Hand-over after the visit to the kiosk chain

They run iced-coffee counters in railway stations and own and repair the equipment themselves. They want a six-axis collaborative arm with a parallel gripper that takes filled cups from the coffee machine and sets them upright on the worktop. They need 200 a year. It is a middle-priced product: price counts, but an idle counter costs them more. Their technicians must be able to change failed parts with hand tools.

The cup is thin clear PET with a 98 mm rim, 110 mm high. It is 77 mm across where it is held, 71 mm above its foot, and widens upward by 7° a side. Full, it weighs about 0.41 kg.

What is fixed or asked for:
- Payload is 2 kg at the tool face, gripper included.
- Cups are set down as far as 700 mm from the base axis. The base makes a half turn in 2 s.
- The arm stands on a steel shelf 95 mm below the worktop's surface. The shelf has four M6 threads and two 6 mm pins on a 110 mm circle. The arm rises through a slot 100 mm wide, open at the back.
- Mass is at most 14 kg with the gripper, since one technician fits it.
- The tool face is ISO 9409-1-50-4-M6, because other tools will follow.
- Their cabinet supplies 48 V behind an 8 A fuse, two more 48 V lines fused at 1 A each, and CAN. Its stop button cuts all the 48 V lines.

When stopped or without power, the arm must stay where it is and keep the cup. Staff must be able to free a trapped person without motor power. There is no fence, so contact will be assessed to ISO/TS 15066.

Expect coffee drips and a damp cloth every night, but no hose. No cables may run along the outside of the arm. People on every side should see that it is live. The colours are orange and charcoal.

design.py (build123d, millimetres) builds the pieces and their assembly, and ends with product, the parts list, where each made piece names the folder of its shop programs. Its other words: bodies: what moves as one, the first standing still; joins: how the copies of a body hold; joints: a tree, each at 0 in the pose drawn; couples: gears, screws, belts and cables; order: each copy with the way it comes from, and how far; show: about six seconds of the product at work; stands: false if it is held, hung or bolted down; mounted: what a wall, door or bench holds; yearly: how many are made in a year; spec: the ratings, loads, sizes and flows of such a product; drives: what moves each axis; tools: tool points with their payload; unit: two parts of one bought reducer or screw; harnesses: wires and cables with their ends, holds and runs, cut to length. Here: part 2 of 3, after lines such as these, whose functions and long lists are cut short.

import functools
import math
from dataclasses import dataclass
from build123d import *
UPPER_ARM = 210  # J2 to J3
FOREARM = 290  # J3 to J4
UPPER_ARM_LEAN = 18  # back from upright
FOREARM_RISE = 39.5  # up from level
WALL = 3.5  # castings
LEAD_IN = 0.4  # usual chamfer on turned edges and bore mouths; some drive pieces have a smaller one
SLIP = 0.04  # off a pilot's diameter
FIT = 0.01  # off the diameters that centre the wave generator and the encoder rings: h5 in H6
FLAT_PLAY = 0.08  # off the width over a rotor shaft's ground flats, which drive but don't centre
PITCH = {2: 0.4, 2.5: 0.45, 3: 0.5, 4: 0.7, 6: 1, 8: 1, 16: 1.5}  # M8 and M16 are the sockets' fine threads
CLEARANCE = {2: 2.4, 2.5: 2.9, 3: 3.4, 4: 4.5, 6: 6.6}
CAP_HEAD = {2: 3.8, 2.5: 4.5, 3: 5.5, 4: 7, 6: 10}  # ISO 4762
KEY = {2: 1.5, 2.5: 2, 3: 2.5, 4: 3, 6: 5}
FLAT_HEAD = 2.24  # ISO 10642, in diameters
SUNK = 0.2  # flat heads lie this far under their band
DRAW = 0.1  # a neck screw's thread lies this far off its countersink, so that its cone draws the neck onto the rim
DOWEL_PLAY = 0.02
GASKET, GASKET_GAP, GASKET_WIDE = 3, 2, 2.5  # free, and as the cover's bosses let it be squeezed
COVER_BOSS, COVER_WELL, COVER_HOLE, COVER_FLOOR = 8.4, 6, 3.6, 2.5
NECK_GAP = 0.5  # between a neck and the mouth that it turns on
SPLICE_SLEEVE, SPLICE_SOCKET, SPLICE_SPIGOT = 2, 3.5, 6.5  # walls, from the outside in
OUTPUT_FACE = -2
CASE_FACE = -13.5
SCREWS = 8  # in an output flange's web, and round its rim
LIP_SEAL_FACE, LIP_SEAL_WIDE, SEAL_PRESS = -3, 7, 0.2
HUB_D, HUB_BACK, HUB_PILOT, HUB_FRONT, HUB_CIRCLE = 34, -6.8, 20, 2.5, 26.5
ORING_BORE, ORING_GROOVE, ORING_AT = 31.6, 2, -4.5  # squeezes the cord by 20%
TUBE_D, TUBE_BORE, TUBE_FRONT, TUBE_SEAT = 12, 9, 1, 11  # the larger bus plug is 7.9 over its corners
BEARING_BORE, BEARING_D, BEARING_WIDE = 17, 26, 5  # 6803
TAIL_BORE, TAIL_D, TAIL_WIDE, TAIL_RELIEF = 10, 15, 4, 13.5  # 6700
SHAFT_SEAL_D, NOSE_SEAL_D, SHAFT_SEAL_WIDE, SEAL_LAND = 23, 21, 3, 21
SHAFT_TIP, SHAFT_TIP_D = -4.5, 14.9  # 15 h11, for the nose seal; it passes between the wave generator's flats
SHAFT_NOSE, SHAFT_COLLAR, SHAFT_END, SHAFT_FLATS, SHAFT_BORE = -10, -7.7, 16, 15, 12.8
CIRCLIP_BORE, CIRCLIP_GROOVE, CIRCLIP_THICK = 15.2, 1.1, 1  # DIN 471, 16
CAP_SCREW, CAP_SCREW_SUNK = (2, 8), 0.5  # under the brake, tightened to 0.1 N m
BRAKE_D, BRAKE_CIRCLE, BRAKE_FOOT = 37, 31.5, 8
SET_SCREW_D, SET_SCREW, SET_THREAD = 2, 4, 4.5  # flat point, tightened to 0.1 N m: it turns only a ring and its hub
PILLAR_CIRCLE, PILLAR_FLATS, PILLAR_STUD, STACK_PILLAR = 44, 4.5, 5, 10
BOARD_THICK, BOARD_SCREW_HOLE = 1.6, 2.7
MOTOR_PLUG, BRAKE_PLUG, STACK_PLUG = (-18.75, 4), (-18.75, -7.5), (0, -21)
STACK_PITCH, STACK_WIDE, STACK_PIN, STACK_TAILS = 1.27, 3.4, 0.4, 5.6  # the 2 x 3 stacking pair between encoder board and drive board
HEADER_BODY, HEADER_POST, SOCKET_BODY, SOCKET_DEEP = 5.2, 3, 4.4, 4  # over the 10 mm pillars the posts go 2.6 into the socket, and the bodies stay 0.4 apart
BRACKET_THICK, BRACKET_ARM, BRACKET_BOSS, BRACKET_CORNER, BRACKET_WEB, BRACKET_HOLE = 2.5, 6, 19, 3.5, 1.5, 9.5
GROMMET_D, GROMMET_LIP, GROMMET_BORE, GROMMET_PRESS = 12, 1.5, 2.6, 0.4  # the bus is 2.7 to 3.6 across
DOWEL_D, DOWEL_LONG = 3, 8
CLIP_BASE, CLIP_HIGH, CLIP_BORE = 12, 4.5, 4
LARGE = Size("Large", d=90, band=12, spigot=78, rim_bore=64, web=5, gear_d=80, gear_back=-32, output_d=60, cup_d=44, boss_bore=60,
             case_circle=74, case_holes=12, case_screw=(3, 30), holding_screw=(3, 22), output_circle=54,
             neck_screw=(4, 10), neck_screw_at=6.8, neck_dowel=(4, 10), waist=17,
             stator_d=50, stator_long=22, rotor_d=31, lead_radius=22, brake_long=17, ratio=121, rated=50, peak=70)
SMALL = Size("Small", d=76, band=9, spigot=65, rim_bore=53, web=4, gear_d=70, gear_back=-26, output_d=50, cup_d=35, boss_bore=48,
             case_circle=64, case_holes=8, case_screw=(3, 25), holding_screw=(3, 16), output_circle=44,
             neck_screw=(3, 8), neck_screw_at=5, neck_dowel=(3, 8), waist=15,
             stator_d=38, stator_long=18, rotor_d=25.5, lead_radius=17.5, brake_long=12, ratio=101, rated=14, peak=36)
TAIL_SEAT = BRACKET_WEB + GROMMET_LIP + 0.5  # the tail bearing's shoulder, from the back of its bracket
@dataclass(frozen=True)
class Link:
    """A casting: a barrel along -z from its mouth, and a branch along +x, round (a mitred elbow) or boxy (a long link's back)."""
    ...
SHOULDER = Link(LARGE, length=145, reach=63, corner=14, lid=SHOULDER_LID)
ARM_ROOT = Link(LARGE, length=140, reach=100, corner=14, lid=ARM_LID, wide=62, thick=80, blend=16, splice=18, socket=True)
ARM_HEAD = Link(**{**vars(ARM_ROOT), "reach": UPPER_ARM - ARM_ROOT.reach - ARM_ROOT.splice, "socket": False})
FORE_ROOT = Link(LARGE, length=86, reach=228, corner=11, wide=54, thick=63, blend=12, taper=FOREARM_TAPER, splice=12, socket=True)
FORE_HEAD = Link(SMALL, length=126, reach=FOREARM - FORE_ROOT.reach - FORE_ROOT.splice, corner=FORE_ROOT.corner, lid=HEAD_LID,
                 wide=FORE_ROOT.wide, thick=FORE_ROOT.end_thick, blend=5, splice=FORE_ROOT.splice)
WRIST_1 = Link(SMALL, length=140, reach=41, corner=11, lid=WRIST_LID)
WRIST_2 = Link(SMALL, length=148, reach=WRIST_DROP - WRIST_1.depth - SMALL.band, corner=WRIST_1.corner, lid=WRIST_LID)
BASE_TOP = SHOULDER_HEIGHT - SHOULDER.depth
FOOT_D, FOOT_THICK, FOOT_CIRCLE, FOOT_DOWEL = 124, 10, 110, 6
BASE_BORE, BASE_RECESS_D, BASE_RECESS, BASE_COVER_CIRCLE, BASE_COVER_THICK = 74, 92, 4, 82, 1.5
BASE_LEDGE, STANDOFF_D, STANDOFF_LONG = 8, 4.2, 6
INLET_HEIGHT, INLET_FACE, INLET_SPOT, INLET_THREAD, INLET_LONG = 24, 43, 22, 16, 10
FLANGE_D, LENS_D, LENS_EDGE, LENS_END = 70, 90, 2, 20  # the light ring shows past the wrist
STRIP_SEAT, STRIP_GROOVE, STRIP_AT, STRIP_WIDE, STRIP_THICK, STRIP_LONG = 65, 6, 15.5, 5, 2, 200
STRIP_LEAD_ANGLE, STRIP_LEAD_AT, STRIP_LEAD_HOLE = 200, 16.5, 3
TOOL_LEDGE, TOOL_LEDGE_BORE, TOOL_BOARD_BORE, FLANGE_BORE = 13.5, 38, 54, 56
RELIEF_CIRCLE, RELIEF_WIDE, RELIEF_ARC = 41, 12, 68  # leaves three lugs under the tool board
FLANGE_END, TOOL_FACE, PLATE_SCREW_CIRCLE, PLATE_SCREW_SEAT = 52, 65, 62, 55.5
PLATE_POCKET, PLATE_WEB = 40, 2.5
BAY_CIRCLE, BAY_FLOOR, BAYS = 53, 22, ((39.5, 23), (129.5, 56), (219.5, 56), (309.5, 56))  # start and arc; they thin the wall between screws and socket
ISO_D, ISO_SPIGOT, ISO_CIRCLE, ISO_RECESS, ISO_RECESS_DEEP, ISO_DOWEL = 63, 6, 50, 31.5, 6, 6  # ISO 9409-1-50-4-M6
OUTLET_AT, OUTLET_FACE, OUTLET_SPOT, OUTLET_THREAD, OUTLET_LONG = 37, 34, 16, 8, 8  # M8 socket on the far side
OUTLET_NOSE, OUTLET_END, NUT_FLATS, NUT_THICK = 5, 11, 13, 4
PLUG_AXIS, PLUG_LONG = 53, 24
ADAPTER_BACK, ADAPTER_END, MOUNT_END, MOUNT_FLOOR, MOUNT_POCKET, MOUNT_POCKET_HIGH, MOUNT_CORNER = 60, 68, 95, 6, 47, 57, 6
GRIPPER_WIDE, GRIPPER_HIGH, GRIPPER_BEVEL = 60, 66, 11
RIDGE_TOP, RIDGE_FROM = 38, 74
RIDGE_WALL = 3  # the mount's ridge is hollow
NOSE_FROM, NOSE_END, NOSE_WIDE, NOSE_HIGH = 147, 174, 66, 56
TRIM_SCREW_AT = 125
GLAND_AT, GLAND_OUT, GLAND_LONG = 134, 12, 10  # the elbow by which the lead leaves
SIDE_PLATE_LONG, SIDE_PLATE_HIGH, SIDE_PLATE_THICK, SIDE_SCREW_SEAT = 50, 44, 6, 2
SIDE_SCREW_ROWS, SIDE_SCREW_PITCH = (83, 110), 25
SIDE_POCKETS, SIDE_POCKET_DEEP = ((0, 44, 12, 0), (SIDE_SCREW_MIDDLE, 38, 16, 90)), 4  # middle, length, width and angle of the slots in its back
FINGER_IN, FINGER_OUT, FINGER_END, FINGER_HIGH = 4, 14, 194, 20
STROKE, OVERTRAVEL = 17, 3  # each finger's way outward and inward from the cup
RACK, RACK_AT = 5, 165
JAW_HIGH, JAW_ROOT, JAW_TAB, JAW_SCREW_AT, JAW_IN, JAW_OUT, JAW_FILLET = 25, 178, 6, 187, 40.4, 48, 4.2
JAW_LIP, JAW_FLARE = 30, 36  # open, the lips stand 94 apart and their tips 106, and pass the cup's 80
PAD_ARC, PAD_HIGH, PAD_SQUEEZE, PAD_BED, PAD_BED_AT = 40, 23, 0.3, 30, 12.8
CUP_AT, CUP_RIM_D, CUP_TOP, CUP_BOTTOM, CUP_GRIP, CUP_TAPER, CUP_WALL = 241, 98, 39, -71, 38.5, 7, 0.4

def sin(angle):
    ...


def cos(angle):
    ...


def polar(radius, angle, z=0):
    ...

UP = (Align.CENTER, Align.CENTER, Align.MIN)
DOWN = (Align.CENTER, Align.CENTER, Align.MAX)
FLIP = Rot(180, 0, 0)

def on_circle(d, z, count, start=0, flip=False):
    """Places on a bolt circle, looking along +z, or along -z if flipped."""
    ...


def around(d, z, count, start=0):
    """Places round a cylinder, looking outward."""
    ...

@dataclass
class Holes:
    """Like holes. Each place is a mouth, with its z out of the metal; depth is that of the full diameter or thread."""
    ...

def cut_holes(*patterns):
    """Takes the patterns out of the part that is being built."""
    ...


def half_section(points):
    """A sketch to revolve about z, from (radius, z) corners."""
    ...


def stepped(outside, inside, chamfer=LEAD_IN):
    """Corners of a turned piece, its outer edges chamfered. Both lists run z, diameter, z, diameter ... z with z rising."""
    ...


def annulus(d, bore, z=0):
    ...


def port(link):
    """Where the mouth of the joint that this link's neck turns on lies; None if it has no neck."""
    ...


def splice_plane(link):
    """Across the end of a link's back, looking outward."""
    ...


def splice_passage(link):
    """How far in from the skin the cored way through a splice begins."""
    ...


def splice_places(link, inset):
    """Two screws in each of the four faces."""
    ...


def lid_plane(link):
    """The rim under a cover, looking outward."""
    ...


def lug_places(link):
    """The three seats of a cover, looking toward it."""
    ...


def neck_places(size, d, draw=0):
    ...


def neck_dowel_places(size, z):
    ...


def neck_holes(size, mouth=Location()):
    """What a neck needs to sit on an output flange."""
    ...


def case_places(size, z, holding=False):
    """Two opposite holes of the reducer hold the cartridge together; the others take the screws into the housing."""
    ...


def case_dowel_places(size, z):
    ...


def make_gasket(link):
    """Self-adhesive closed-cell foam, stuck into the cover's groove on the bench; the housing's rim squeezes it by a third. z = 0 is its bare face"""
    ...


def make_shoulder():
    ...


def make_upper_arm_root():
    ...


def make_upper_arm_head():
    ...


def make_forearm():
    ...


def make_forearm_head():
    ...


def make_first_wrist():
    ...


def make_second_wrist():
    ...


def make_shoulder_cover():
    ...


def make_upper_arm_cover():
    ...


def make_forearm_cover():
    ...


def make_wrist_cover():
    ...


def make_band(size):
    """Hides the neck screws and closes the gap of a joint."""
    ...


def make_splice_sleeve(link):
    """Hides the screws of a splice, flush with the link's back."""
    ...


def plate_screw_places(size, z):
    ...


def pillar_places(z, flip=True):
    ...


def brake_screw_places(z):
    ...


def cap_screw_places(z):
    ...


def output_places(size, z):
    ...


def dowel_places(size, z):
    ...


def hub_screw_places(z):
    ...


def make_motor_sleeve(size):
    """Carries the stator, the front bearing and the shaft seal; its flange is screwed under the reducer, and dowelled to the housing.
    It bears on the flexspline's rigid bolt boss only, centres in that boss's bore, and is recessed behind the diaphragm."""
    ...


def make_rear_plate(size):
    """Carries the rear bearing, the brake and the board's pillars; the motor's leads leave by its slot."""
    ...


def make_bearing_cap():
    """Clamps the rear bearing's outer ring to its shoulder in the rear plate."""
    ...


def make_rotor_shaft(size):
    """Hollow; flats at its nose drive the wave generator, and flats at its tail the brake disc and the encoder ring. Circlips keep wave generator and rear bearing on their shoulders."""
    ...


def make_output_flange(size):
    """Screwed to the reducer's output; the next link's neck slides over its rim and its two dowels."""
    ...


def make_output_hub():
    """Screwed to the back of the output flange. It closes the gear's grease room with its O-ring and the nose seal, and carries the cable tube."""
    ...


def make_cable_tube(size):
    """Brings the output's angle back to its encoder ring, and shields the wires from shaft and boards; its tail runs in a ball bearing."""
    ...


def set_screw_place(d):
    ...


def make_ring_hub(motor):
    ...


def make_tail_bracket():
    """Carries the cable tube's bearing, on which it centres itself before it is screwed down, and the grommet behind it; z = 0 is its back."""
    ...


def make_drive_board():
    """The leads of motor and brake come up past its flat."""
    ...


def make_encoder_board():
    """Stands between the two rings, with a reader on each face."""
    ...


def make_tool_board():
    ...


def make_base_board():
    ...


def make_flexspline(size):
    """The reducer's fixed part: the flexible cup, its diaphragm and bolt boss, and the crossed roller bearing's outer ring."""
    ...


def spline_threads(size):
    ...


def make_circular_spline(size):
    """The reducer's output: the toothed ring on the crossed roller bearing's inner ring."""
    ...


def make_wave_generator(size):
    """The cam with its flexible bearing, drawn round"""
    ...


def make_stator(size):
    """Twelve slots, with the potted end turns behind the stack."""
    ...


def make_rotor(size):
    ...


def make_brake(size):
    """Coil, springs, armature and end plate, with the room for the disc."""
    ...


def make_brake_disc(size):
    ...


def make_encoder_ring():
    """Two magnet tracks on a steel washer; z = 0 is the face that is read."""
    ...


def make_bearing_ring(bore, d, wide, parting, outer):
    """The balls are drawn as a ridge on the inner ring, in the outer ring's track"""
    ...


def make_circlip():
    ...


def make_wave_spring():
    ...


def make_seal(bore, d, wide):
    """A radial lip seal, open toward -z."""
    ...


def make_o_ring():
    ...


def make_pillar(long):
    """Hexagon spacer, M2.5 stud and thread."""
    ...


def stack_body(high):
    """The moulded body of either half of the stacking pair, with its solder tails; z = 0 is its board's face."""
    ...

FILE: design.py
def make_stack_header():
    with BuildPart() as part:
        add(stack_body(HEADER_BODY))
        with Locations((0, 0, HEADER_BODY)), GridLocations(STACK_PITCH, STACK_PITCH, 2, 3):
            Box(STACK_PIN, STACK_PIN, HEADER_POST, align=UP)
        chamfer(part.edges().group_by(Axis.Z)[-1], 0.1)
    return part.part


def make_stack_socket():
    """Its contact springs are drawn as the walls of the holes"""
    with BuildPart() as part:
        add(stack_body(SOCKET_BODY))
        with Locations((0, 0, SOCKET_BODY)), GridLocations(STACK_PITCH, STACK_PITCH, 2, 3):
            Box(STACK_PIN, STACK_PIN, SOCKET_DEEP, align=DOWN, mode=Mode.SUBTRACT)
        chamfer([edge for mouth in part.faces().sort_by(Axis.Z)[-1].inner_wires() for edge in mouth.edges()], 0.3)
    return part.part


def make_grommet():
    with BuildPart() as part:
        extrude(annulus(GROMMET_D, GROMMET_BORE, -GROMMET_LIP), amount=BRACKET_WEB + 2 * GROMMET_LIP)
        extrude(annulus(GROMMET_D, BRACKET_HOLE), amount=BRACKET_WEB, mode=Mode.SUBTRACT)
    return part.part


def make_tube_grommet():
    with BuildPart() as part:
        extrude(annulus(GROMMET_D, GROMMET_BORE), amount=GROMMET_LIP)
        extrude(annulus(TUBE_BORE + GROMMET_PRESS, GROMMET_BORE), amount=-4)
    return part.part


def make_cable_clip():
    """Bonded to a wall at z = 0; the wires run along x."""
    with BuildPart() as part:
        Box(CLIP_BASE, CLIP_BASE, 1.5, align=UP)
        with Locations((0, 0, CLIP_HIGH)):
            Cylinder(CLIP_BORE / 2 + 1.3, 6, rotation=(0, 90, 0))
            Cylinder(CLIP_BORE / 2, 6, rotation=(0, 90, 0), mode=Mode.SUBTRACT)
    return part.part


def make_cap_screw(m, long):
    with BuildPart() as part:
        Cylinder(CAP_HEAD[m] / 2, m, align=UP)
        Cylinder(m / 2, long, align=DOWN)
        with BuildSketch(Plane.XY.offset(m)):
            RegularPolygon(KEY[m] / 2, 6, major_radius=False)
        extrude(amount=-0.55 * m, mode=Mode.SUBTRACT)
    return part.part


def make_flat_screw(m, long):
    head = FLAT_HEAD * m / 2
    with BuildPart() as part:
        revolve(half_section([(0, 0), (head, 0), (m / 2, m / 2 - head), (m / 2, -long), (0, -long)]), Axis.Z)
        with BuildSketch():
            RegularPolygon((KEY[m] - 0.5) / 2, 6, major_radius=False)
        extrude(amount=-0.44 * m, mode=Mode.SUBTRACT)
    return part.part


def make_button_screw(m, long):
    with BuildPart() as part:
        revolve(half_section([(0, 0.56 * m), (0.5 * m, 0.56 * m), (0.86 * m, 0.22 * m), (0.94 * m, 0), (m / 2, 0), (m / 2, -long), (0, -long)]), Axis.Z)
        with BuildSketch(Plane.XY.offset(0.56 * m)):
            RegularPolygon((KEY[m] - 0.5) / 2, 6, major_radius=False)
        extrude(amount=-0.35 * m, mode=Mode.SUBTRACT)
    return part.part


def make_set_screw(m, long):
    with BuildPart() as part:
        Cylinder(m / 2, long, align=DOWN)
        chamfer(part.edges().sort_by(Axis.Z)[0], 0.3)
        with BuildSketch():
            RegularPolygon(0.225 * m, 6, major_radius=False)
        extrude(amount=-0.8 * m, mode=Mode.SUBTRACT)
    return part.part


def make_lock_nut():
    with BuildPart() as part:
        with BuildSketch():
            RegularPolygon(NUT_FLATS / 2, 6, major_radius=False)
            Circle(OUTLET_THREAD / 2, mode=Mode.SUBTRACT)
        extrude(amount=NUT_THICK)
    return part.part


def make_standoff():
    with BuildPart() as part:
        extrude(annulus(STANDOFF_D, 2.5), amount=STANDOFF_LONG)
    return part.part


def make_dowel(d, long):
    with BuildPart() as part:
        Cylinder(d / 2, long, align=UP)
        chamfer(part.edges().filter_by(GeomType.CIRCLE), d / 10)
    return part.part


def make_socket(thread, long, flats, nose_d, nose):
    """A round panel socket, screwed in from outside; z = 0 is the panel's face."""
    with BuildPart() as part:
        with BuildSketch():
            RegularPolygon(flats / 2, 6, major_radius=False)
        extrude(amount=3)
        Cylinder(thread / 2, long, align=DOWN)
        Cylinder(nose_d / 2, nose, align=UP)
        with Locations((0, 0, nose)):
            Cylinder(nose_d / 2 - 1.2, nose - 4, align=DOWN, mode=Mode.SUBTRACT)
    return part.part


def make_tool_socket():
    """Threaded all along, so that its key is turned toward the gripper before the nut locks it; z = 0 is the panel's face."""
    with BuildPart() as part:
        Cylinder(OUTLET_THREAD / 2, OUTLET_LONG, align=DOWN)
        Cylinder(OUTLET_THREAD / 2, OUTLET_END, align=UP)
        with Locations((0, 0, OUTLET_END)):
            Cylinder(2.8, 5, align=DOWN, mode=Mode.SUBTRACT)
    return part.part


# ================================================================ base
BASE_FLOOR = BASE_RECESS - BASE_COVER_THICK
BASE_PORT = Plane((0, 0, BASE_TOP), x_dir=(0, 1, 0), z_dir=(0, 0, -1)).location
INLET = around(2 * INLET_FACE, INLET_HEIGHT, 1)[0]


def base_profile():
    top, shoulder = BASE_TOP - NECK_GAP, BASE_TOP - LARGE.rim_top
    return stepped([0, FOOT_D, FOOT_THICK, LARGE.d, BASE_TOP - LARGE.band, LARGE.neck, top],
                   [0, BASE_RECESS_D, BASE_RECESS, BASE_BORE, shoulder - BASE_LEDGE, LARGE.rim_bore, shoulder, LARGE.spigot, top])


def base_cover_places(z):
    return on_circle(BASE_COVER_CIRCLE, z, 3, 60, flip=True)


def base_holes():
    return [Holes("bench bolts", on_circle(FOOT_CIRCLE, 0, 4, 45, flip=True), CLEARANCE[6], FOOT_THICK + 0.5),
            Holes("bench dowels", on_circle(FOOT_CIRCLE, 0, 2, 90, flip=True), FOOT_DOWEL, FOOT_THICK + 0.5, reamed=True),
            Holes("cover screws", base_cover_places(BASE_RECESS), 2.5, 6, tapped=True),
            Holes("socket seat", [INLET * Pos(0, 0, 2)], INLET_SPOT, 2, flat=True),
            Holes("socket", [INLET], INLET_THREAD, INLET_LONG + 0.5, tapped=True),
            *neck_holes(LARGE, BASE_PORT)]


def make_base():
    with BuildPart() as part:
        revolve(half_section(base_profile()), Axis.Z)
        cut_holes(*base_holes())
    return part.part


def make_base_cover():
    with BuildPart() as part:
        with BuildSketch():
            Circle(BASE_RECESS_D / 2 - 1)
            with Locations(*[p.position for p in base_cover_places(0)]):
                Circle(CLEARANCE[2.5] / 2, mode=Mode.SUBTRACT)
            with PolarLocations(PILLAR_CIRCLE / 2, 3):
                Circle(STANDOFF_D / 2, mode=Mode.SUBTRACT)
        extrude(amount=BASE_COVER_THICK)
    return part.part


# ================================================================ tool flange and gripper
OUTLET = around(2 * OUTLET_FACE, OUTLET_AT, 1, 90)[0]
SIDES = (Rot(0, 0, 0), Rot(0, 0, 180))  # the far and the near side of the gripper
CUP = Plane((0, 0, CUP_AT), x_dir=(0, 0, -1), z_dir=(1, 0, 0)).location  # upright, x toward the wrist


def flange_body_profile():
    return stepped([NECK_GAP, SMALL.neck, SMALL.band, FLANGE_D, FLANGE_END],
                   [NECK_GAP, SMALL.spigot, SMALL.rim_top, TOOL_LEDGE_BORE, TOOL_LEDGE, TOOL_BOARD_BORE, LENS_END, FLANGE_BORE, FLANGE_END])


def plate_places(z):
    return on_circle(PLATE_SCREW_CIRCLE, z, 4, 22.5)


def flange_body_holes():
    return [Holes("tool plate screws", plate_places(FLANGE_END), 3, 7.5, tapped=True),
            Holes("board screws", pillar_places(TOOL_LEDGE, flip=False), 2.5, 4.5, tapped=True),
            Holes("socket seat", [OUTLET * Pos(0, 0, 1)], OUTLET_SPOT, 1, flat=True),
            Holes("socket", [OUTLET], OUTLET_THREAD, OUTLET_LONG + 1, tapped=True),
            Holes("strip's leads", around(STRIP_SEAT, STRIP_LEAD_AT, 1, STRIP_LEAD_ANGLE), STRIP_LEAD_HOLE, 7),
            *neck_holes(SMALL)]


def milled_sector(d, start, angle, z):
    """What a cutter clears that runs out from the axis, along an arc of this diameter, and back."""
    with BuildSketch(Plane.XY.offset(z)) as sketch:
        with BuildLine():
            arc = CenterArc((0, 0), d / 2, start, angle)
            Polyline(arc @ 1, (0, 0), arc @ 0)
        make_face()
        offset(amount=RELIEF_WIDE / 2)
    return sketch.sketch


def make_flange_body():
    """Houses the tool board; the light strip lies in its groove, under the light ring."""
    with BuildPart() as part:
        revolve(half_section(flange_body_profile()), Axis.Z)
        extrude(annulus(SMALL.d, STRIP_SEAT, STRIP_AT), amount=STRIP_GROOVE / 2, both=True, mode=Mode.SUBTRACT)
        for middle in (60, 180, 300):
            extrude(milled_sector(RELIEF_CIRCLE, middle - RELIEF_ARC / 2, RELIEF_ARC, TOOL_LEDGE), amount=SMALL.rim_top - TOOL_LEDGE, mode=Mode.SUBTRACT)
        for start, arc in BAYS:
            extrude(milled_sector(BAY_CIRCLE, start, arc, BAY_FLOOR), amount=FLANGE_END - BAY_FLOOR, mode=Mode.SUBTRACT)
        cut_holes(*flange_body_holes())
    return part.part


def light_ring_profile():
    bore, r, low, high = FLANGE_D / 2 + 0.1, LENS_D / 2, SMALL.band, LENS_END
    return [(bore, low + LEAD_IN), (bore + LEAD_IN, low), (r - LENS_EDGE, low), (r, low + LENS_EDGE), (r, high - LENS_EDGE), (r - LENS_EDGE, high),
            (bore + LEAD_IN, high), (bore, high - LEAD_IN)]


def make_light_ring():
    """Opal, and wider than the wrist behind it; clear silicone bonds and seals it on both sides of the strip."""
    with BuildPart() as part:
        revolve(half_section(light_ring_profile()), Axis.Z)
    return part.part


def make_light_strip():
    """One unbroken line of light, which shines outward"""
    r, low, high = STRIP_SEAT / 2, STRIP_AT - STRIP_WIDE / 2, STRIP_AT + STRIP_WIDE / 2
    with BuildPart() as part:
        revolve(Rot(0, 0, STRIP_LEAD_ANGLE - 5) * half_section([(r, low), (r + STRIP_THICK, low), (r + STRIP_THICK, high), (r, high)]),
                Axis.Z, math.degrees(STRIP_LONG / r))
    return part.part


def iso_places(z):
    return on_circle(ISO_CIRCLE, z, 4, 45)


def tool_plate_profile():
    back, floor = FLANGE_END - 2, TOOL_FACE - ISO_RECESS_DEEP
    return stepped([back, FLANGE_BORE - SLIP, FLANGE_END, FLANGE_D, TOOL_FACE - ISO_SPIGOT, ISO_D - SLIP / 2, TOOL_FACE],
                   [back, PLATE_POCKET, floor - PLATE_WEB, 0, floor, ISO_RECESS, TOOL_FACE])


def tool_plate_holes():
    return [Holes("screw heads", plate_places(TOOL_FACE), 6, TOOL_FACE - PLATE_SCREW_SEAT, flat=True),
            Holes("plate screws", plate_places(PLATE_SCREW_SEAT), CLEARANCE[3], PLATE_SCREW_SEAT - FLANGE_END + 0.5),
            Holes("tool screws", iso_places(TOOL_FACE), 6, 9, tapped=True),
            Holes("tool dowel", on_circle(ISO_CIRCLE, TOOL_FACE, 1), ISO_DOWEL, ISO_RECESS_DEEP, reamed=True)]


def make_tool_plate():
    with BuildPart() as part:
        revolve(half_section(tool_plate_profile()), Axis.Z)
        cut_holes(*tool_plate_holes())
    return part.part


def adapter_profile():
    """Its recess centres on the standard's spigot of the tool plate, with play enough for the dowel to find its hole."""
    front = ADAPTER_END + 4
    return stepped([ADAPTER_BACK, FLANGE_D, ADAPTER_END, ISO_RECESS - SLIP, front], [ADAPTER_BACK, ISO_D + SLIP, TOOL_FACE, 24, front])


def adapter_holes(top, thick):
    return [Holes("tool screws", iso_places(top), CLEARANCE[6], thick + 0.5),
            Holes("tool dowel", on_circle(ISO_CIRCLE, top, 1), ISO_DOWEL + DOWEL_PLAY, thick + 0.5, reamed=True)]


def make_adapter():
    with BuildPart() as part:
        revolve(half_section(adapter_profile()), Axis.Z)
        cut_holes(*adapter_holes(ADAPTER_END, ADAPTER_END - TOOL_FACE))
    return part.part


def gripper_section(z, ridge=True):
    with BuildSketch(Plane.XY.offset(z)) as sketch:
        Rectangle(GRIPPER_HIGH, GRIPPER_WIDE)
        chamfer(sketch.vertices(), GRIPPER_BEVEL)
        if ridge:
            Rectangle(RIDGE_TOP, GRIPPER_WIDE - 2 * GRIPPER_BEVEL, align=(Align.MIN, Align.CENTER))
            fillet(sketch.vertices().group_by(Axis.X)[-2], JAW_FILLET)
    return sketch.sketch


def side_places(z, y=GRIPPER_WIDE / 2):
    """A row of side plate screws, on both sides."""
    return [side * Pos(way * SIDE_SCREW_PITCH / 2, y, z) * Rot(-90, 0, 0) for side in SIDES for way in (-1, 1)]


def mount_pocket(inset=0):
    with BuildSketch(Plane.XY.offset(ADAPTER_END + MOUNT_FLOOR)) as sketch:
        RectangleRounded(MOUNT_POCKET_HIGH - 2 * inset, MOUNT_POCKET - 2 * inset, MOUNT_CORNER)
    return sketch.sketch


def ridge_bay():
    with BuildSketch(Plane.XY.offset(RIDGE_FROM + RIDGE_WALL)) as sketch:
        with Locations((RIDGE_TOP - RIDGE_WALL, 0)):
            RectangleRounded(3 * MOUNT_CORNER, GRIPPER_WIDE - 2 * (GRIPPER_BEVEL + RIDGE_WALL), MOUNT_CORNER, align=(Align.MAX, Align.CENTER))
    return sketch.sketch


def mount_holes():
    return [Holes("tool screws", [p * FLIP for p in iso_places(ADAPTER_END)], CLEARANCE[6], MOUNT_FLOOR + 0.5),
            Holes("tool dowel", on_circle(ISO_CIRCLE, ADAPTER_END, 1, flip=True), ISO_DOWEL + DOWEL_PLAY, 2.8, reamed=True, run_out=0.6),
            Holes("side plate screws", side_places(SIDE_SCREW_ROWS[0]), 4, (GRIPPER_WIDE - MOUNT_POCKET) / 2 + 2, tapped=True)]


def make_gripper_mount():
    """A cup that continues the gripper's section and holds the four tool screws."""
    with BuildPart() as part:
        extrude(gripper_section(ADAPTER_END, ridge=False), amount=RIDGE_FROM - ADAPTER_END)
        extrude(gripper_section(RIDGE_FROM), amount=MOUNT_END - RIDGE_FROM)
        extrude(mount_pocket(), amount=MOUNT_END, mode=Mode.SUBTRACT)
        extrude(ridge_bay(), amount=MOUNT_END, mode=Mode.SUBTRACT)
        Cylinder(ISO_RECESS / 2, MOUNT_END, align=UP, mode=Mode.SUBTRACT)
        chamfer(part.edges().filter_by(GeomType.CIRCLE).sort_by(Axis.Z)[0], LEAD_IN)
        cut_holes(*mount_holes())
    return part.part


def side_plate_holes():
    places = [Pos(z - ADAPTER_END - SIDE_PLATE_LONG / 2, way * SIDE_SCREW_PITCH / 2, SIDE_PLATE_THICK) for z in SIDE_SCREW_ROWS for way in (-1, 1)]
    return [Holes("screws", places, CLEARANCE[4], SIDE_PLATE_THICK + 0.5), Holes("screw heads", places, 7.6, SIDE_PLATE_THICK - SIDE_SCREW_SEAT, flat=True)]


def make_side_plate():
    """Ties the gripper to its mount."""
    with BuildPart() as part:
        with BuildSketch():
            RectangleRounded(SIDE_PLATE_LONG, SIDE_PLATE_HIGH, 2)
        extrude(amount=SIDE_PLATE_THICK)
        with BuildSketch():
            for x, long, wide, angle in SIDE_POCKETS:
                with Locations((x, 0)):
                    SlotOverall(long, wide, angle)
        extrude(amount=SIDE_POCKET_DEEP, mode=Mode.SUBTRACT)
        cut_holes(*side_plate_holes())
    return part.part


TRIM_SCREW = Pos(0, 3 - GRIPPER_WIDE / 2, TRIM_SCREW_AT) * Rot(90, 0, 0)
GRIPPER_THREADS = [Holes("side plate screws", side_places(SIDE_SCREW_ROWS[1]), 4, 8, tapped=True), Holes("case screw", [TRIM_SCREW], 3, 9.5, tapped=True)]
FINGER_THREAD = Holes("jaw screw", [Pos(0, FINGER_OUT, JAW_SCREW_AT) * Rot(-90, 0, 0)], 4, FINGER_OUT - FINGER_IN, tapped=True)


def carriage_section(y, play):
    """The tee in which a finger slides."""
    with BuildSketch(Plane.XZ.offset(-y)) as sketch:
        with Locations((0, RACK_AT)):
            Rectangle(FINGER_HIGH + 8 + play, 8 + play)
            Rectangle(FINGER_HIGH + play, 10, align=(Align.CENTER, Align.MIN))
    return sketch.sketch


def make_gripper():
    """The case of the bought gripper, with motor, pinion, guide and board inside."""
    with BuildPart() as part:
        extrude(gripper_section(MOUNT_END), amount=NOSE_FROM - MOUNT_END)
        with BuildSketch(Plane.XY.offset(NOSE_FROM)):
            RectangleRounded(NOSE_HIGH, NOSE_WIDE, 1.5)
        extrude(amount=NOSE_END - NOSE_FROM)
        chamfer(part.faces().sort_by(Axis.Z)[-1].edges(), 0.8)
        with Locations((0, 0, MOUNT_END)):
            Cylinder((MOUNT_POCKET - 0.2) / 2, 3, align=DOWN)
        with Locations(Pos(0, GRIPPER_WIDE / 2, GLAND_AT) * Rot(-90, 0, 0)):
            Cylinder(4.5, GLAND_OUT + 4.5, align=UP)
        with Locations(Pos(0, GRIPPER_WIDE / 2 + GLAND_OUT, GLAND_AT) * FLIP):
            Cone(3.8, 3, GLAND_LONG, align=UP)
        for side in SIDES:
            extrude(side * carriage_section(FINGER_OUT + STROKE, 0.1), amount=FINGER_OUT - FINGER_IN + STROKE + OVERTRAVEL, mode=Mode.SUBTRACT)
        with Locations((0, 0, RACK_AT)):
            Box(2 * RACK + 1.2, 2 * (FINGER_OUT + STROKE), RACK + 0.2, mode=Mode.SUBTRACT)
        cut_holes(Holes("case screw head", [TRIM_SCREW * Pos(0, 0, 3)], 7, 3, flat=True), *GRIPPER_THREADS)
    return part.part


def make_gripper_finger():
    with BuildPart() as part:
        extrude(carriage_section(FINGER_OUT, 0), amount=FINGER_OUT - FINGER_IN)
        with Locations((0, (FINGER_IN + FINGER_OUT) / 2, NOSE_END)):
            Box(FINGER_HIGH, FINGER_OUT - FINGER_IN, FINGER_END - NOSE_END, align=UP)
        chamfer(part.edges().group_by(Axis.Z)[-1].sort_by(Axis.Y)[-1], JAW_FILLET)
        with Locations((RACK / 2 + 0.5, 0, RACK_AT)):
            Box(RACK, 2 * FINGER_OUT, RACK)
            with Locations((0, -FINGER_OUT, 0)):
                Box(RACK, STROKE, RACK)
        with Locations((-RACK / 2 - 0.5, 0, RACK_AT)):
            Box(RACK + 1, 2 * FINGER_OUT, RACK + 1, mode=Mode.SUBTRACT)  # the other finger's rack passes here
        cut_holes(FINGER_THREAD)
    return part.part


def jaw_outline():
    """About the cup's axis: a bow with three swellings and a flared lip, and a tab whose heel bears on the finger's tip.
    Bare, slick lands on both sides of the pad's bed steer the cup to the middle before the pad grips it."""
    root, heel, back = CUP_AT - JAW_ROOT, CUP_AT - FINGER_END, FINGER_OUT + JAW_TAB
    with BuildSketch() as sketch:
        Circle(JAW_OUT)
        Polygon((0, 0), polar(2 * JAW_OUT, 20)[:2], (0, 2 * JAW_OUT), polar(2 * JAW_OUT, 131)[:2], align=None, mode=Mode.INTERSECT)
        Polygon((30, FINGER_IN + 1), (heel, FINGER_IN + 1), (heel, FINGER_OUT), (root, FINGER_OUT), (root, back), (45, back), (40, 33), (35, 37), (25, 37), align=None)
        Polygon((10, 45), (5, 51), (-5, 51), (-10, 45), align=None)
        Polygon((-25, 40), (-44, 40), (-45, JAW_FLARE), (-34, JAW_LIP), (-25, JAW_LIP), align=None)
        Circle(JAW_IN, mode=Mode.SUBTRACT)
        with Locations((0, PAD_BED_AT)):
            Circle(PAD_BED, mode=Mode.SUBTRACT)
        corners = [Vector(v) for v in sketch.vertices()]
        inward = [p for p in corners if sum(sketch.face().is_inside(p + Vector(polar(0.3, a))) for a in range(5, 360, 10)) > 18]
        for group, radius in ((inward, JAW_FILLET), ([p for p in corners if p not in inward], 1.2)):
            fillet([v for v in sketch.vertices() if Vector(v) in group], radius)
    return sketch.sketch


JAW_SCREW = Pos(CUP_AT - JAW_SCREW_AT, FINGER_OUT + JAW_TAB, 0) * Rot(-90, 0, 0)
JAW_HOLE = Holes("jaw screw", [JAW_SCREW], CLEARANCE[4], JAW_TAB + 0.5, sink=FLAT_HEAD * 4)


def make_jaw():
    with BuildPart() as part:
        extrude(jaw_outline(), amount=JAW_HIGH / 2, both=True)
        cut_holes(JAW_HOLE)
    return part.part


def cup_radius(z):
    return CUP_GRIP + z * math.tan(math.radians(CUP_TAPER))


def make_jaw_pad():
    """Its face follows the cup's taper"""
    h, face = PAD_HIGH / 2, lambda z: cup_radius(z) - PAD_SQUEEZE
    with BuildPart() as part:
        revolve(Rot(0, 0, 90 - PAD_ARC / 2) * half_section([(face(-h), -h), (JAW_OUT, -h), (JAW_OUT, h), (face(h), h)]), Axis.Z, PAD_ARC)
        with Locations((0, PAD_BED_AT)):
            Cylinder(PAD_BED, JAW_HIGH, mode=Mode.INTERSECT)
    return part.part


def cup_wall(inset, top):
    """From the axis along the floor and up the wall, past the foot's ring and the stacking step."""
    flare = lambda z: 42 + (z - 17) * 0.18
    wall = [(cup_radius(CUP_BOTTOM) - 0.8, CUP_BOTTOM + inset), (cup_radius(-60) - 0.8, -60), (cup_radius(-59), -59), (cup_radius(15), 15), (flare(17), 17), (flare(top), top)]
    return [(0, CUP_BOTTOM + inset), *[(r - inset, z) for r, z in wall]]


def make_cup():
    rim = CUP_RIM_D / 2
    with BuildPart() as part:
        revolve(half_section([*cup_wall(0, CUP_TOP - 1), (rim - 2, CUP_TOP - 1), (rim - 1, CUP_TOP - 2.5), (rim, CUP_TOP - 1.2), (rim - 1, CUP_TOP),
                              *cup_wall(CUP_WALL, CUP_TOP)[::-1]]), Axis.Z)
    return part.part


def make_coffee():
    level = CUP_TOP - 7
    with BuildPart() as part:
        revolve(half_section([*cup_wall(CUP_WALL, level), (0, level)]), Axis.Z)
    return part.part


def make_tool_plug():
    """The angled M8 plug on the gripper's own lead; z = 0 is the socket's panel face"""
    axis = PLUG_AXIS - OUTLET_FACE
    with BuildPart() as part:
        with Locations((0, 0, OUTLET_NOSE)):
            Cylinder(5, axis + 5 - OUTLET_NOSE, align=UP)
            Cylinder(3.9, OUTLET_END - OUTLET_NOSE, align=UP, mode=Mode.SUBTRACT)
        fillet(part.edges().sort_by(Axis.Z)[-1], 1)
        with Locations(Pos(0, 0, axis) * Rot(0, -90, 0)):
            Cone(3.9, 3, PLUG_LONG, align=UP)
    return part.part


# ================================================================ the chain of joints
@dataclass
class Drive:
    """One joint. case is the frame of the housing that holds its drive, out that of the link on its output."""
    name: str
    number: int
    link: Link
    case: Location
    out: Location
    case_body: str
    out_body: str
    housing: str
    cover: str
    angle: float  # as drawn, from the middle of its travel
    travel: float
    speed: float

    size = property(lambda j: j.link.size)

    def at(self, z):
        return self.case * Pos(0, 0, z)

    def all(self, piece, count=1):
        """Names of this joint's copies; a piece named with a small letter comes in two sizes."""
        sized = piece[0].islower()
        first = ((self.number - 1) % 3 if sized else self.number - 1) * count
        return [f"{self.size.name + ' ' if sized else ''}{piece}-{first + k + 1}" for k in range(count)]

    def one(self, piece):
        return self.all(piece)[0]


def point(frame, *xyz):
    return [round(v, 3) for v in (frame * Pos(*xyz or (0, 0, 0))).position]


def way(frame, *xyz):
    return [round(v, 5) for v in (frame * Pos(*xyz or (0, 0, 1))).position - frame.position]


def turned_to(frame, x_dir):
    return Plane(frame.position, x_dir=x_dir, z_dir=way(frame)).location


OUT_1 = CASE_1 = BASE_PORT
OUT_2 = CASE_1 * port(SHOULDER)
CASE_2 = turned_to(OUT_2, (sin(UPPER_ARM_LEAN), 0, cos(UPPER_ARM_LEAN)))
CASE_3 = CASE_2 * Pos(UPPER_ARM, 0, 0) * Rot(0, 0, 180)
OUT_3 = turned_to(CASE_3, (-cos(FOREARM_RISE), 0, sin(FOREARM_RISE)))
FORE = OUT_3 * port(FORE_ROOT).inverse()
CASE_4 = FORE * Pos(FOREARM, 0, splice_plane(FORE_ROOT).origin.Z - splice_plane(FORE_HEAD).origin.Z) * Rot(0, 0, 180)
OUT_4 = turned_to(CASE_4, (0, 0, -1))
CASE_5 = OUT_4 * port(WRIST_1).inverse()
OUT_5 = turned_to(CASE_5, (-1, 0, 0))
TOOL = CASE_6 = OUT_5 * port(WRIST_2).inverse()

DRIVES = J1, J2, J3, J4, J5, J6 = [
    Drive("base", 1, SHOULDER, CASE_1, OUT_1, "shoulder", "foot", "Shoulder-1", "Shoulder cover-1", 0, 175, 120),
    Drive("shoulder", 2, ARM_ROOT, CASE_2, OUT_2, "upper arm", "shoulder", "Upper arm root-1", "Upper arm cover-1", UPPER_ARM_LEAN, 110, 120),
    Drive("elbow", 3, ARM_HEAD, CASE_3, OUT_3, "upper arm", "forearm", "Upper arm head-1", "Upper arm cover-2", UPPER_ARM_LEAN + 90 - FOREARM_RISE, 150, 180),
    Drive("wrist 1", 4, FORE_HEAD, CASE_4, OUT_4, "forearm", "first wrist", "Forearm head-1", "Forearm cover-1", -FOREARM_RISE, 175, 180),
    Drive("wrist 2", 5, WRIST_1, CASE_5, OUT_5, "first wrist", "second wrist", "First wrist-1", "Wrist cover-1", 0, 175, 180),
    Drive("wrist 3", 6, WRIST_2, CASE_6, TOOL, "second wrist", "tool", "Second wrist-1", "Wrist cover-2", 0, 175, 180)]
ARM, WRIST = DRIVES[:3], DRIVES[3:]

SPLICES = [(CASE_2, ARM_ROOT), (FORE, FORE_ROOT)]
SPLICE_SCREWS = [frame * p for frame, link in SPLICES for p in splice_places(link, SPLICE_SLEEVE + SUNK)]
CLIP_STATIONS = [(CASE_2, ARM_ROOT, 70), (CASE_3, ARM_HEAD, 65), (FORE, FORE_ROOT, 125), (CASE_4, FORE_HEAD, 54)]
CLIPS = [frame * Pos(x, side * (link.wide / 2 - (WALL if x < link.reach else splice_passage(link))), splice_plane(link).origin.Z) * Rot(90 * side, 0, 0)
         for (frame, link, x), side in zip(CLIP_STATIONS, (-1, 1, -1, 1))]
SIDE_PLATES = [TOOL * side * Plane((0, GRIPPER_WIDE / 2, ADAPTER_END + SIDE_PLATE_LONG / 2), x_dir=(0, 0, 1), z_dir=(0, 1, 0)).location for side in SIDES]
SIDE_SCREWS = [TOOL * p for z in SIDE_SCREW_ROWS for p in side_places(z, GRIPPER_WIDE / 2 + SIDE_SCREW_SEAT)]
JAWS = [TOOL * side * CUP for side in SIDES]
PADS = [TOOL * CUP * side for side in SIDES]


def neck_screws(j):
    return [j.out * p for p in neck_places(j.size, j.size.neck - 2 * (SUNK - DRAW), DRAW)]


def motor_ring_place(j):
    return j.at(j.size.motor_ring)


def output_ring_place(j):
    return j.at(j.size.output_ring) * Rot(0, 180, 0)


def stack_place(j, z):
    """On a board's face, looking away from the motor."""
    return j.case * Pos(*STACK_PLUG, z) * FLIP


def gasket_place(j):
    """Drawn at its free thickness, with half of the squeeze in the housing's rim and half in the groove's roof."""
    return j.case * lid_plane(j.link).offset((GASKET_GAP - GASKET) / 2).location


if __name__ == "__main__":
    both = lambda make: {size: make(size) for size in (LARGE, SMALL)}
    band, sleeve, rear_plate, shaft, flange, tube = map(both, (make_band, make_motor_sleeve, make_rear_plate, make_rotor_shaft, make_output_flange, make_cable_tube))
    flexspline, spline, generator = map(both, (make_flexspline, make_circular_spline, make_wave_generator))
    stator, rotor, brake, disc = map(both, (make_stator, make_rotor, make_brake, make_brake_disc))
    lip_seal, pillar = both(lambda s: make_seal(s.output_d, s.seal_d, LIP_SEAL_WIDE)), both(lambda s: make_pillar(s.pillar))
    cap, flat, dowel = functools.cache(make_cap_screw), functools.cache(make_flat_screw), functools.cache(make_dowel)
    arm_cover, wrist_cover, arm_gasket, wrist_gasket = make_upper_arm_cover(), make_wrist_cover(), make_gasket(ARM_ROOT), make_gasket(WRIST_1)
    hub, bracket, board, encoder_board = make_output_hub(), make_tail_bracket(), make_drive_board(), make_encoder_board()
    inner, outer = (make_bearing_ring(BEARING_BORE, BEARING_D, BEARING_WIDE, 20, side) for side in (False, True))
    tail_inner, tail_outer = (make_bearing_ring(TAIL_BORE, TAIL_D, TAIL_WIDE, 12.5, side) for side in (False, True))
    ring, motor_hub, tube_hub, set_screw = make_encoder_ring(), make_ring_hub(True), make_ring_hub(False), make_set_screw(SET_SCREW_D, SET_SCREW)
    shaft_seal, nose_seal = make_seal(BEARING_BORE, SHAFT_SEAL_D, SHAFT_SEAL_WIDE), make_seal(SHAFT_TIP_D, NOSE_SEAL_D, SHAFT_SEAL_WIDE)
    wave_spring, o_ring, circlip, standoff = make_wave_spring(), make_o_ring(), make_circlip(), make_standoff()
    stack_pillar, grommet, tube_grommet, clip = make_pillar(STACK_PILLAR), make_grommet(), make_tube_grommet(), make_cable_clip()
    bearing_cap, stack_header, stack_socket = make_bearing_cap(), make_stack_header(), make_stack_socket()
    side_plate, finger, jaw, pad = make_side_plate(), make_gripper_finger(), make_jaw(), make_jaw_pad()
    assembly = Compound(children=[
        Location() * make_base(),  # Base-1
        Pos(0, 0, BASE_FLOOR) * make_base_cover(),  # Base cover-1
        *[p * make_button_screw(2.5, 6) for p in base_cover_places(BASE_FLOOR)],  # Base cover screw
        *[p * standoff for p in pillar_places(BASE_FLOOR, flip=False)],  # Base standoff
        Pos(0, 0, BASE_FLOOR + STANDOFF_LONG) * make_base_board(),  # Base board-1
        *[p * cap(2.5, 6) for p in pillar_places(BASE_FLOOR + STANDOFF_LONG + BOARD_THICK, flip=False)],  # Base board screw
        INLET * make_socket(INLET_THREAD, INLET_LONG, 19, INLET_THREAD, 16),  # Supply socket-1
        CASE_1 * make_shoulder(),  # Shoulder-1
        CASE_2 * make_upper_arm_root(),  # Upper arm root-1
        CASE_3 * make_upper_arm_head(),  # Upper arm head-1
        FORE * make_forearm(),  # Forearm-1
        CASE_4 * make_forearm_head(),  # Forearm head-1
        CASE_5 * make_first_wrist(),  # First wrist-1
        CASE_6 * make_second_wrist(),  # Second wrist-1
        CASE_1 * make_shoulder_cover(),  # Shoulder cover-1
        *[case * arm_cover for case in (CASE_2, CASE_3)],  # Upper arm cover
        CASE_4 * make_forearm_cover(),  # Forearm cover-1
        *[j.at(WRIST_1.length - j.link.length) * wrist_cover for j in (J5, J6)],  # Wrist cover
        gasket_place(J1) * make_gasket(SHOULDER),  # Shoulder gasket-1
        *[gasket_place(j) * arm_gasket for j in (J2, J3)],  # Upper arm gasket
        gasket_place(J4) * make_gasket(FORE_HEAD),  # Forearm gasket-1
        *[gasket_place(j) * wrist_gasket for j in (J5, J6)],  # Wrist gasket
        *[j.case * p * Pos(0, 0, COVER_FLOOR) * cap(3, 8) for j in DRIVES for p in lug_places(j.link)],  # Cover screw
        CASE_3 * splice_plane(ARM_HEAD).location * make_splice_sleeve(ARM_HEAD),  # Upper arm sleeve-1
        CASE_4 * splice_plane(FORE_HEAD).location * make_splice_sleeve(FORE_HEAD),  # Forearm sleeve-1
        *[p * flat(4, 10) for p in SPLICE_SCREWS],  # Splice screw
        *[p * clip for p in CLIPS],  # Cable clip
        *[j.out * band[LARGE] for j in ARM],  # Large band
        *[j.out * band[SMALL] for j in WRIST],  # Small band
        *[j.case * sleeve[LARGE] for j in ARM],  # Large motor sleeve
        *[j.case * rear_plate[LARGE] for j in ARM],  # Large rear plate
        *[j.case * shaft[LARGE] for j in ARM],  # Large rotor shaft
        *[j.out * flange[LARGE] for j in ARM],  # Large output flange
        *[j.out * tube[LARGE] for j in ARM],  # Large cable tube
        *[j.case * flexspline[LARGE] for j in ARM],  # Large flexspline
        *[j.out * spline[LARGE] for j in ARM],  # Large circular spline
        *[j.case * generator[LARGE] for j in ARM],  # Large wave generator
        *[j.case * stator[LARGE] for j in ARM],  # Large stator
        *[j.case * rotor[LARGE] for j in ARM],  # Large rotor
        *[j.case * brake[LARGE] for j in ARM],  # Large brake
        *[j.case * disc[LARGE] for j in ARM],  # Large brake disc
        *[j.at(LIP_SEAL_FACE) * lip_seal[LARGE] for j in ARM],  # Large lip seal
        *[j.case * p * pillar[LARGE] for j in ARM for p in pillar_places(LARGE.plate_back)],  # Large pillar
        *[j.case * p * cap(*LARGE.case_screw) for j in ARM for p in case_places(LARGE, CASE_FACE)],  # Large drive screw
        *[j.case * p * cap(*LARGE.holding_screw) for j in ARM for p in case_places(LARGE, CASE_FACE, holding=True)],  # Large holding screw
        *[p * flat(*LARGE.neck_screw) for j in ARM for p in neck_screws(j)],  # Large neck screw
        *[j.out * p * dowel(*LARGE.neck_dowel) for j in ARM for p in neck_dowel_places(LARGE, LARGE.rim_top - LARGE.neck_dowel[1] / 2)],  # Large neck dowel
        *[j.case * sleeve[SMALL] for j in WRIST],  # Small motor sleeve
        *[j.case * rear_plate[SMALL] for j in WRIST],  # Small rear plate
        *[j.case * shaft[SMALL] for j in WRIST],  # Small rotor shaft
        *[j.out * flange[SMALL] for j in WRIST],  # Small output flange
        *[j.out * tube[SMALL] for j in WRIST],  # Small cable tube
        *[j.case * flexspline[SMALL] for j in WRIST],  # Small flexspline
        *[j.out * spline[SMALL] for j in WRIST],  # Small circular spline
        *[j.case * generator[SMALL] for j in WRIST],  # Small wave generator
        *[j.case * stator[SMALL] for j in WRIST],  # Small stator
        *[j.case * rotor[SMALL] for j in WRIST],  # Small rotor
        *[j.case * brake[SMALL] for j in WRIST],  # Small brake
        *[j.case * disc[SMALL] for j in WRIST],  # Small brake disc
        *[j.at(LIP_SEAL_FACE) * lip_seal[SMALL] for j in WRIST],  # Small lip seal
        *[j.case * p * pillar[SMALL] for j in WRIST for p in pillar_places(SMALL.plate_back)],  # Small pillar
        *[j.case * p * cap(*SMALL.case_screw) for j in WRIST for p in case_places(SMALL, CASE_FACE)],  # Small drive screw
        *[j.case * p * cap(*SMALL.holding_screw) for j in WRIST for p in case_places(SMALL, CASE_FACE, holding=True)],  # Small holding screw
        *[p * flat(*SMALL.neck_screw) for j in WRIST for p in neck_screws(j)],  # Small neck screw
        *[j.out * p * dowel(*SMALL.neck_dowel) for j in WRIST for p in neck_dowel_places(SMALL, SMALL.rim_top - SMALL.neck_dowel[1] / 2)],  # Small neck dowel
        *[j.at(z) * inner for j in DRIVES for z in (j.size.front_bearing, j.size.rear_bearing)],  # Bearing inner ring
        *[j.at(z) * outer for j in DRIVES for z in (j.size.front_bearing, j.size.rear_bearing)],  # Bearing outer ring
        *[j.at(j.size.rear_bearing + BEARING_WIDE) * bearing_cap for j in DRIVES],  # Bearing cap
        *[j.case * p * flat(*CAP_SCREW) for j in DRIVES for p in cap_screw_places(j.size.plate_back + CAP_SCREW_SUNK)],  # Bearing cap screw
        *[j.at(j.size.rear_bearing - CIRCLIP_THICK) * circlip for j in DRIVES],  # Bearing circlip
        *[j.at(j.size.front_bearing + BEARING_WIDE) * wave_spring for j in DRIVES],  # Wave spring
        *[j.at(j.size.sleeve_front - SHAFT_SEAL_WIDE) * FLIP * shaft_seal for j in DRIVES],  # Shaft seal
        *[j.at(SHAFT_NOSE) * circlip for j in DRIVES],  # Circlip
        *[j.case * p * dowel(DOWEL_D, DOWEL_LONG) for j in DRIVES for p in case_dowel_places(j.size, j.size.seat - DOWEL_LONG / 2)],  # Case dowel
        *[j.case * p * cap(2.5, 12) for j in DRIVES for p in plate_screw_places(j.size, j.size.plate_back)],  # Rear plate screw
        *[j.case * p * cap(2, 12) for j in DRIVES for p in brake_screw_places(j.size.plate_back - BRAKE_FOOT)],  # Brake screw
        *[motor_ring_place(j) * motor_hub for j in DRIVES],  # Motor ring hub
        *[output_ring_place(j) * tube_hub for j in DRIVES],  # Output ring hub
        *[place(j) * ring for j in DRIVES for place in (motor_ring_place, output_ring_place)],  # Encoder ring
        *[motor_ring_place(j) * set_screw_place(SHAFT_FLATS - FLAT_PLAY + 2 * SET_SCREW) * set_screw for j in DRIVES],  # Motor set screw
        *[output_ring_place(j) * set_screw_place(TUBE_SEAT - FIT + 2 * SET_SCREW) * set_screw for j in DRIVES],  # Output set screw
        *[j.out * hub for j in DRIVES],  # Output hub
        *[j.out * p * cap(2.5, 10) for j in DRIVES for p in hub_screw_places(OUTPUT_FACE + j.size.web)],  # Hub screw
        *[j.at(ORING_AT) * o_ring for j in DRIVES],  # Hub seal
        *[j.at(HUB_BACK + SHAFT_SEAL_WIDE) * nose_seal for j in DRIVES],  # Nose seal
        *[j.out * p * dowel(DOWEL_D, DOWEL_LONG) for j in DRIVES for p in dowel_places(j.size, OUTPUT_FACE - DOWEL_LONG / 2)],  # Output dowel
        *[j.out * p * cap(3, 10) for j in DRIVES for p in output_places(j.size, OUTPUT_FACE + j.size.web)],  # Output screw
        *[j.at(HUB_FRONT) * tube_grommet for j in DRIVES],  # Tube grommet
        *[j.at(j.size.encoder) * FLIP * encoder_board for j in DRIVES],  # Encoder board
        *[j.at(j.size.board) * FLIP * board for j in DRIVES],  # Drive board
        *[stack_place(j, j.size.encoder - BOARD_THICK) * stack_header for j in DRIVES],  # Stack header
        *[stack_place(j, j.size.board) * FLIP * stack_socket for j in DRIVES],  # Stack socket
        *[j.case * p * stack_pillar for j in DRIVES for z in (j.size.encoder, j.size.board) for p in pillar_places(z - BOARD_THICK)],  # Stack pillar
        *[j.at(j.size.bracket) * bracket for j in DRIVES],  # Tail bracket
        *[j.at(j.size.bracket + TAIL_SEAT) * tail_inner for j in DRIVES],  # Tail bearing inner ring
        *[j.at(j.size.bracket + TAIL_SEAT) * tail_outer for j in DRIVES],  # Tail bearing outer ring
        *[j.at(j.size.bracket) * grommet for j in DRIVES],  # Tail grommet
        *[j.case * p * cap(2.5, 8) for j in DRIVES for p in pillar_places(j.size.bracket)],  # Bracket screw
        TOOL * make_flange_body(),  # Flange body-1
        TOOL * make_light_strip(),  # Light strip-1
        TOOL * make_light_ring(),  # Light ring-1
        J6.at(TOOL_LEDGE) * make_tool_board(),  # Tool board-1
        *[TOOL * p * cap(2.5, 5) for p in pillar_places(TOOL_LEDGE + BOARD_THICK, flip=False)],  # Tool board screw
        TOOL * OUTLET * make_tool_socket(),  # Tool socket-1
        TOOL * OUTLET * make_lock_nut(),  # Socket nut-1
        TOOL * make_tool_plate(),  # Tool plate-1
        *[TOOL * p * cap(3, 10) for p in plate_places(PLATE_SCREW_SEAT)],  # Tool plate screw
        TOOL * Pos(ISO_CIRCLE / 2, 0, TOOL_FACE - 4.5) * dowel(ISO_DOWEL, 10),  # Tool dowel-1
        TOOL * make_adapter(),  # Adapter-1
        TOOL * make_gripper_mount(),  # Gripper mount-1
        *[TOOL * p * cap(6, 16) for p in iso_places(ADAPTER_END + MOUNT_FLOOR)],  # Tool screw
        TOOL * make_gripper(),  # Gripper-1
        TOOL * TRIM_SCREW * cap(3, 8),  # Gripper case screw-1
        *[TOOL * side * finger for side in SIDES],  # Gripper finger
        TOOL * OUTLET * make_tool_plug(),  # Gripper plug-1
        *[p * side_plate for p in SIDE_PLATES],  # Side plate
        *[p * cap(4, 8) for p in SIDE_SCREWS],  # Side plate screw
        *[p * jaw for p in JAWS],  # Jaw
        *[p * JAW_SCREW * flat(4, 12) for p in JAWS],  # Jaw screw
        *[p * pad for p in PADS],  # Jaw pad
        TOOL * CUP * make_cup(),  # Cup-1
        TOOL * CUP * make_coffee(),  # Coffee-1
    ])


# ================================================================ product
CHARCOAL, ORANGE, SILVER = "#3c3d3f paint", "#f7702e paint", "anodised aluminium"
CAST, BAR = "aluminium A356", "aluminium 6061-T6"  # the castings are A356-T6, treated at the foundry before machining
GRIPPER = f"servo gripper with motor, spring-applied brake, rack and pinion, 24 V 20 W, 10 to 50 N, {2 * (STROKE + OVERTRAVEL)} mm stroke"
TAIL_BEARING = f"ball bearing 6700-ZZ {TAIL_BORE}x{TAIL_D}x{TAIL_WIDE}"


def made(material, finish, *names):
    return {name: {"folder": name.lower().replace(" ", "_"), "material": material, "finish": finish} for name in names}


def unit(name, grams, finish="steel", material="steel", **more):
    return {"bought": name, "grams": grams, "finish": finish, "material": material, **more}


def threads_of(*patterns):
    return [{"male": False, "d": h.d, "pitch": PITCH[h.d], "from": point(p), "to": point(p, 0, 0, -h.depth)} for h in patterns for p in h.places]


def stud(d, long):
    return {"male": True, "d": d, "pitch": PITCH[d], "from": [0, 0, 0], "to": [0, 0, -long]}


def spacer(long):
    inside = threads_of(Holes("", [Pos(0, 0, long)], 2.5, PILLAR_STUD + 1))
    return unit(f"hexagon spacer M2.5 x {long}, male-female", round(0.045 * long, 1), "aluminium", "aluminium", threads=[stud(2.5, PILLAR_STUD), *inside])


def sized_pieces(size, gear, motor, brake_name, grams):
    n, g = size.name, iter(grams)
    return {**made(BAR, SILVER, f"{n} motor sleeve", f"{n} rear plate"), **made(BAR, "#232427 anodised aluminium", f"{n} output flange"),
            **made("alloy steel 42CrMo4", "steel", f"{n} rotor shaft"), **made(BAR, SILVER, f"{n} cable tube"),
            **made("rubber NBR", "#26272a rubber", f"{n} band"),
            f"{n} flexspline": unit(gear, next(g)), f"{n} circular spline": unit(gear, next(g), threads=threads_of(spline_threads(size))),
            f"{n} wave generator": unit(gear, next(g)), f"{n} stator": unit(motor, next(g), "copper"), f"{n} rotor": unit(motor, next(g)),
            f"{n} brake": unit(brake_name, next(g), "blackened steel"), f"{n} brake disc": unit(brake_name, next(g)),
            f"{n} lip seal": unit(f"radial shaft seal {size.output_d}x{size.seal_d}x{LIP_SEAL_WIDE} NBR", next(g), "black rubber", "rubber NBR"),
            f"{n} pillar": spacer(size.pillar), f"{n} holding screw": {"bought": "ISO4762 M%gx%g" % size.holding_screw}, f"{n} neck dowel": {"bought": "ISO2338 %gx%g" % size.neck_dowel},
            f"{n} drive screw": {"bought": "ISO4762 M%gx%g" % size.case_screw}, f"{n} neck screw": {"bought": "ISO10642 M%gx%g" % size.neck_screw}}


def series(piece, count, first=1):
    return [f"{piece}-{k}" for k in range(first, first + count)]


def gasket_of(j):
    return j.cover.replace("cover", "gasket")


def bodies():
    members = {
        "foot": ["Base-1", "Base cover-1", *series("Base cover screw", 3), *series("Base standoff", 3), "Base board-1", *series("Base board screw", 3), "Supply socket-1"],
        "shoulder": [],
        "upper arm": ["Upper arm sleeve-1", *series("Splice screw", 8), *series("Cable clip", 2)],
        "forearm": ["Forearm-1", "Forearm sleeve-1", *series("Splice screw", 8, 9), *series("Cable clip", 2, 3)], "first wrist": [], "second wrist": [],
        "tool": ["Flange body-1", "Light strip-1", "Light ring-1", "Tool board-1", *series("Tool board screw", 3), "Tool socket-1", "Socket nut-1", "Tool plate-1",
                 *series("Tool plate screw", 4), "Tool dowel-1", "Adapter-1", "Gripper mount-1", *series("Tool screw", 4), "Gripper-1", "Gripper case screw-1", "Gripper plug-1",
                 *series("Side plate", 2), *series("Side plate screw", 8)],
        "far jaw": ["Gripper finger-1", "Jaw-1", "Jaw screw-1", "Jaw pad-1", "Cup-1", "Coffee-1"],
        "near jaw": ["Gripper finger-2", "Jaw-2", "Jaw screw-2", "Jaw pad-2"]}
    for j in DRIVES:
        motor_ring, output_ring = j.all("Encoder ring", 2)
        members[j.case_body] += [j.housing, j.cover, gasket_of(j), *j.all("Bearing outer ring", 2), *drive_screws(j), *j.all("holding screw", 2), *j.all("Stack pillar", 6),
                                 *map(j.one, ("motor sleeve", "rear plate", "flexspline", "stator", "brake", "lip seal", "Wave spring", "Shaft seal", "Case dowel",
                                              "Bearing cap", "Encoder board", "Stack header", "Stack socket", "Drive board", "Tail bracket", "Tail bearing outer ring", "Tail grommet")),
                                 *[c for piece in ("Cover screw", "pillar", "Rear plate screw", "Bearing cap screw", "Brake screw", "Bracket screw") for c in j.all(piece, 3)]]
        members[j.out_body] += [j.one("band"), *j.all("neck screw", SCREWS), *j.all("neck dowel", 2), *j.all("Output screw", SCREWS), *j.all("Hub screw", 3), output_ring,
                                *map(j.one, ("output flange", "cable tube", "circular spline", "Output ring hub", "Output set screw", "Tail bearing inner ring",
                                             "Output hub", "Hub seal", "Nose seal", "Output dowel", "Tube grommet"))]
        members[f"{j.name} rotor"] = [*j.all("Bearing inner ring", 2), motor_ring,
                                      *map(j.one, ("rotor shaft", "wave generator", "Circlip", "Bearing circlip", "rotor", "brake disc", "Motor ring hub", "Motor set screw"))]
    return members


def drive_screws(j):
    return j.all("drive screw", j.size.case_holes - 2)


def drive_joins(j):
    """Only what stays together for life is bonded: brake, seals, bearings and reducer come off with keys and circlip pliers."""
    one, (motor_ring, output_ring) = j.one, j.all("Encoder ring", 2)
    return [[one("stator"), one("motor sleeve"), "glue"], [one("rotor"), one("rotor shaft"), "glue"], [one("cable tube"), one("Output hub"), "glue"],
            [motor_ring, one("Motor ring hub"), "glue"], [output_ring, one("Output ring hub"), "glue"], [one("Case dowel"), one("motor sleeve"), "glue"],
            *[[pin, one("output flange"), "glue"] for pin in (one("Output dowel"), *j.all("neck dowel", 2))],
            *[[ring, one("rotor shaft"), "press"] for ring in j.all("Bearing inner ring", 2)], [one("Tail bearing outer ring"), one("Tail bracket"), "press"],
            [one("Shaft seal"), one("motor sleeve"), "press"], [one("lip seal"), j.housing, "press"], [one("Nose seal"), one("Output hub"), "press"],
            [one("Tube grommet"), one("Output hub"), "press"], [gasket_of(j), j.cover, "glue"],
            [one("Stack header"), one("Encoder board"), "solder"], [one("Stack socket"), one("Drive board"), "solder"]]


def put(copies, frame, travel, *direction):
    return {"put": [copies] if isinstance(copies, str) else list(copies), "from": way(frame, *direction), "travel": travel}


def put_each(copies, places, travel=20):
    return [put(copy, place, travel) for copy, place in zip(copies, places)]


def group(name, first, *steps):
    return {"group": name, "steps": [{"put": [first] if isinstance(first, str) else first}, *steps]}
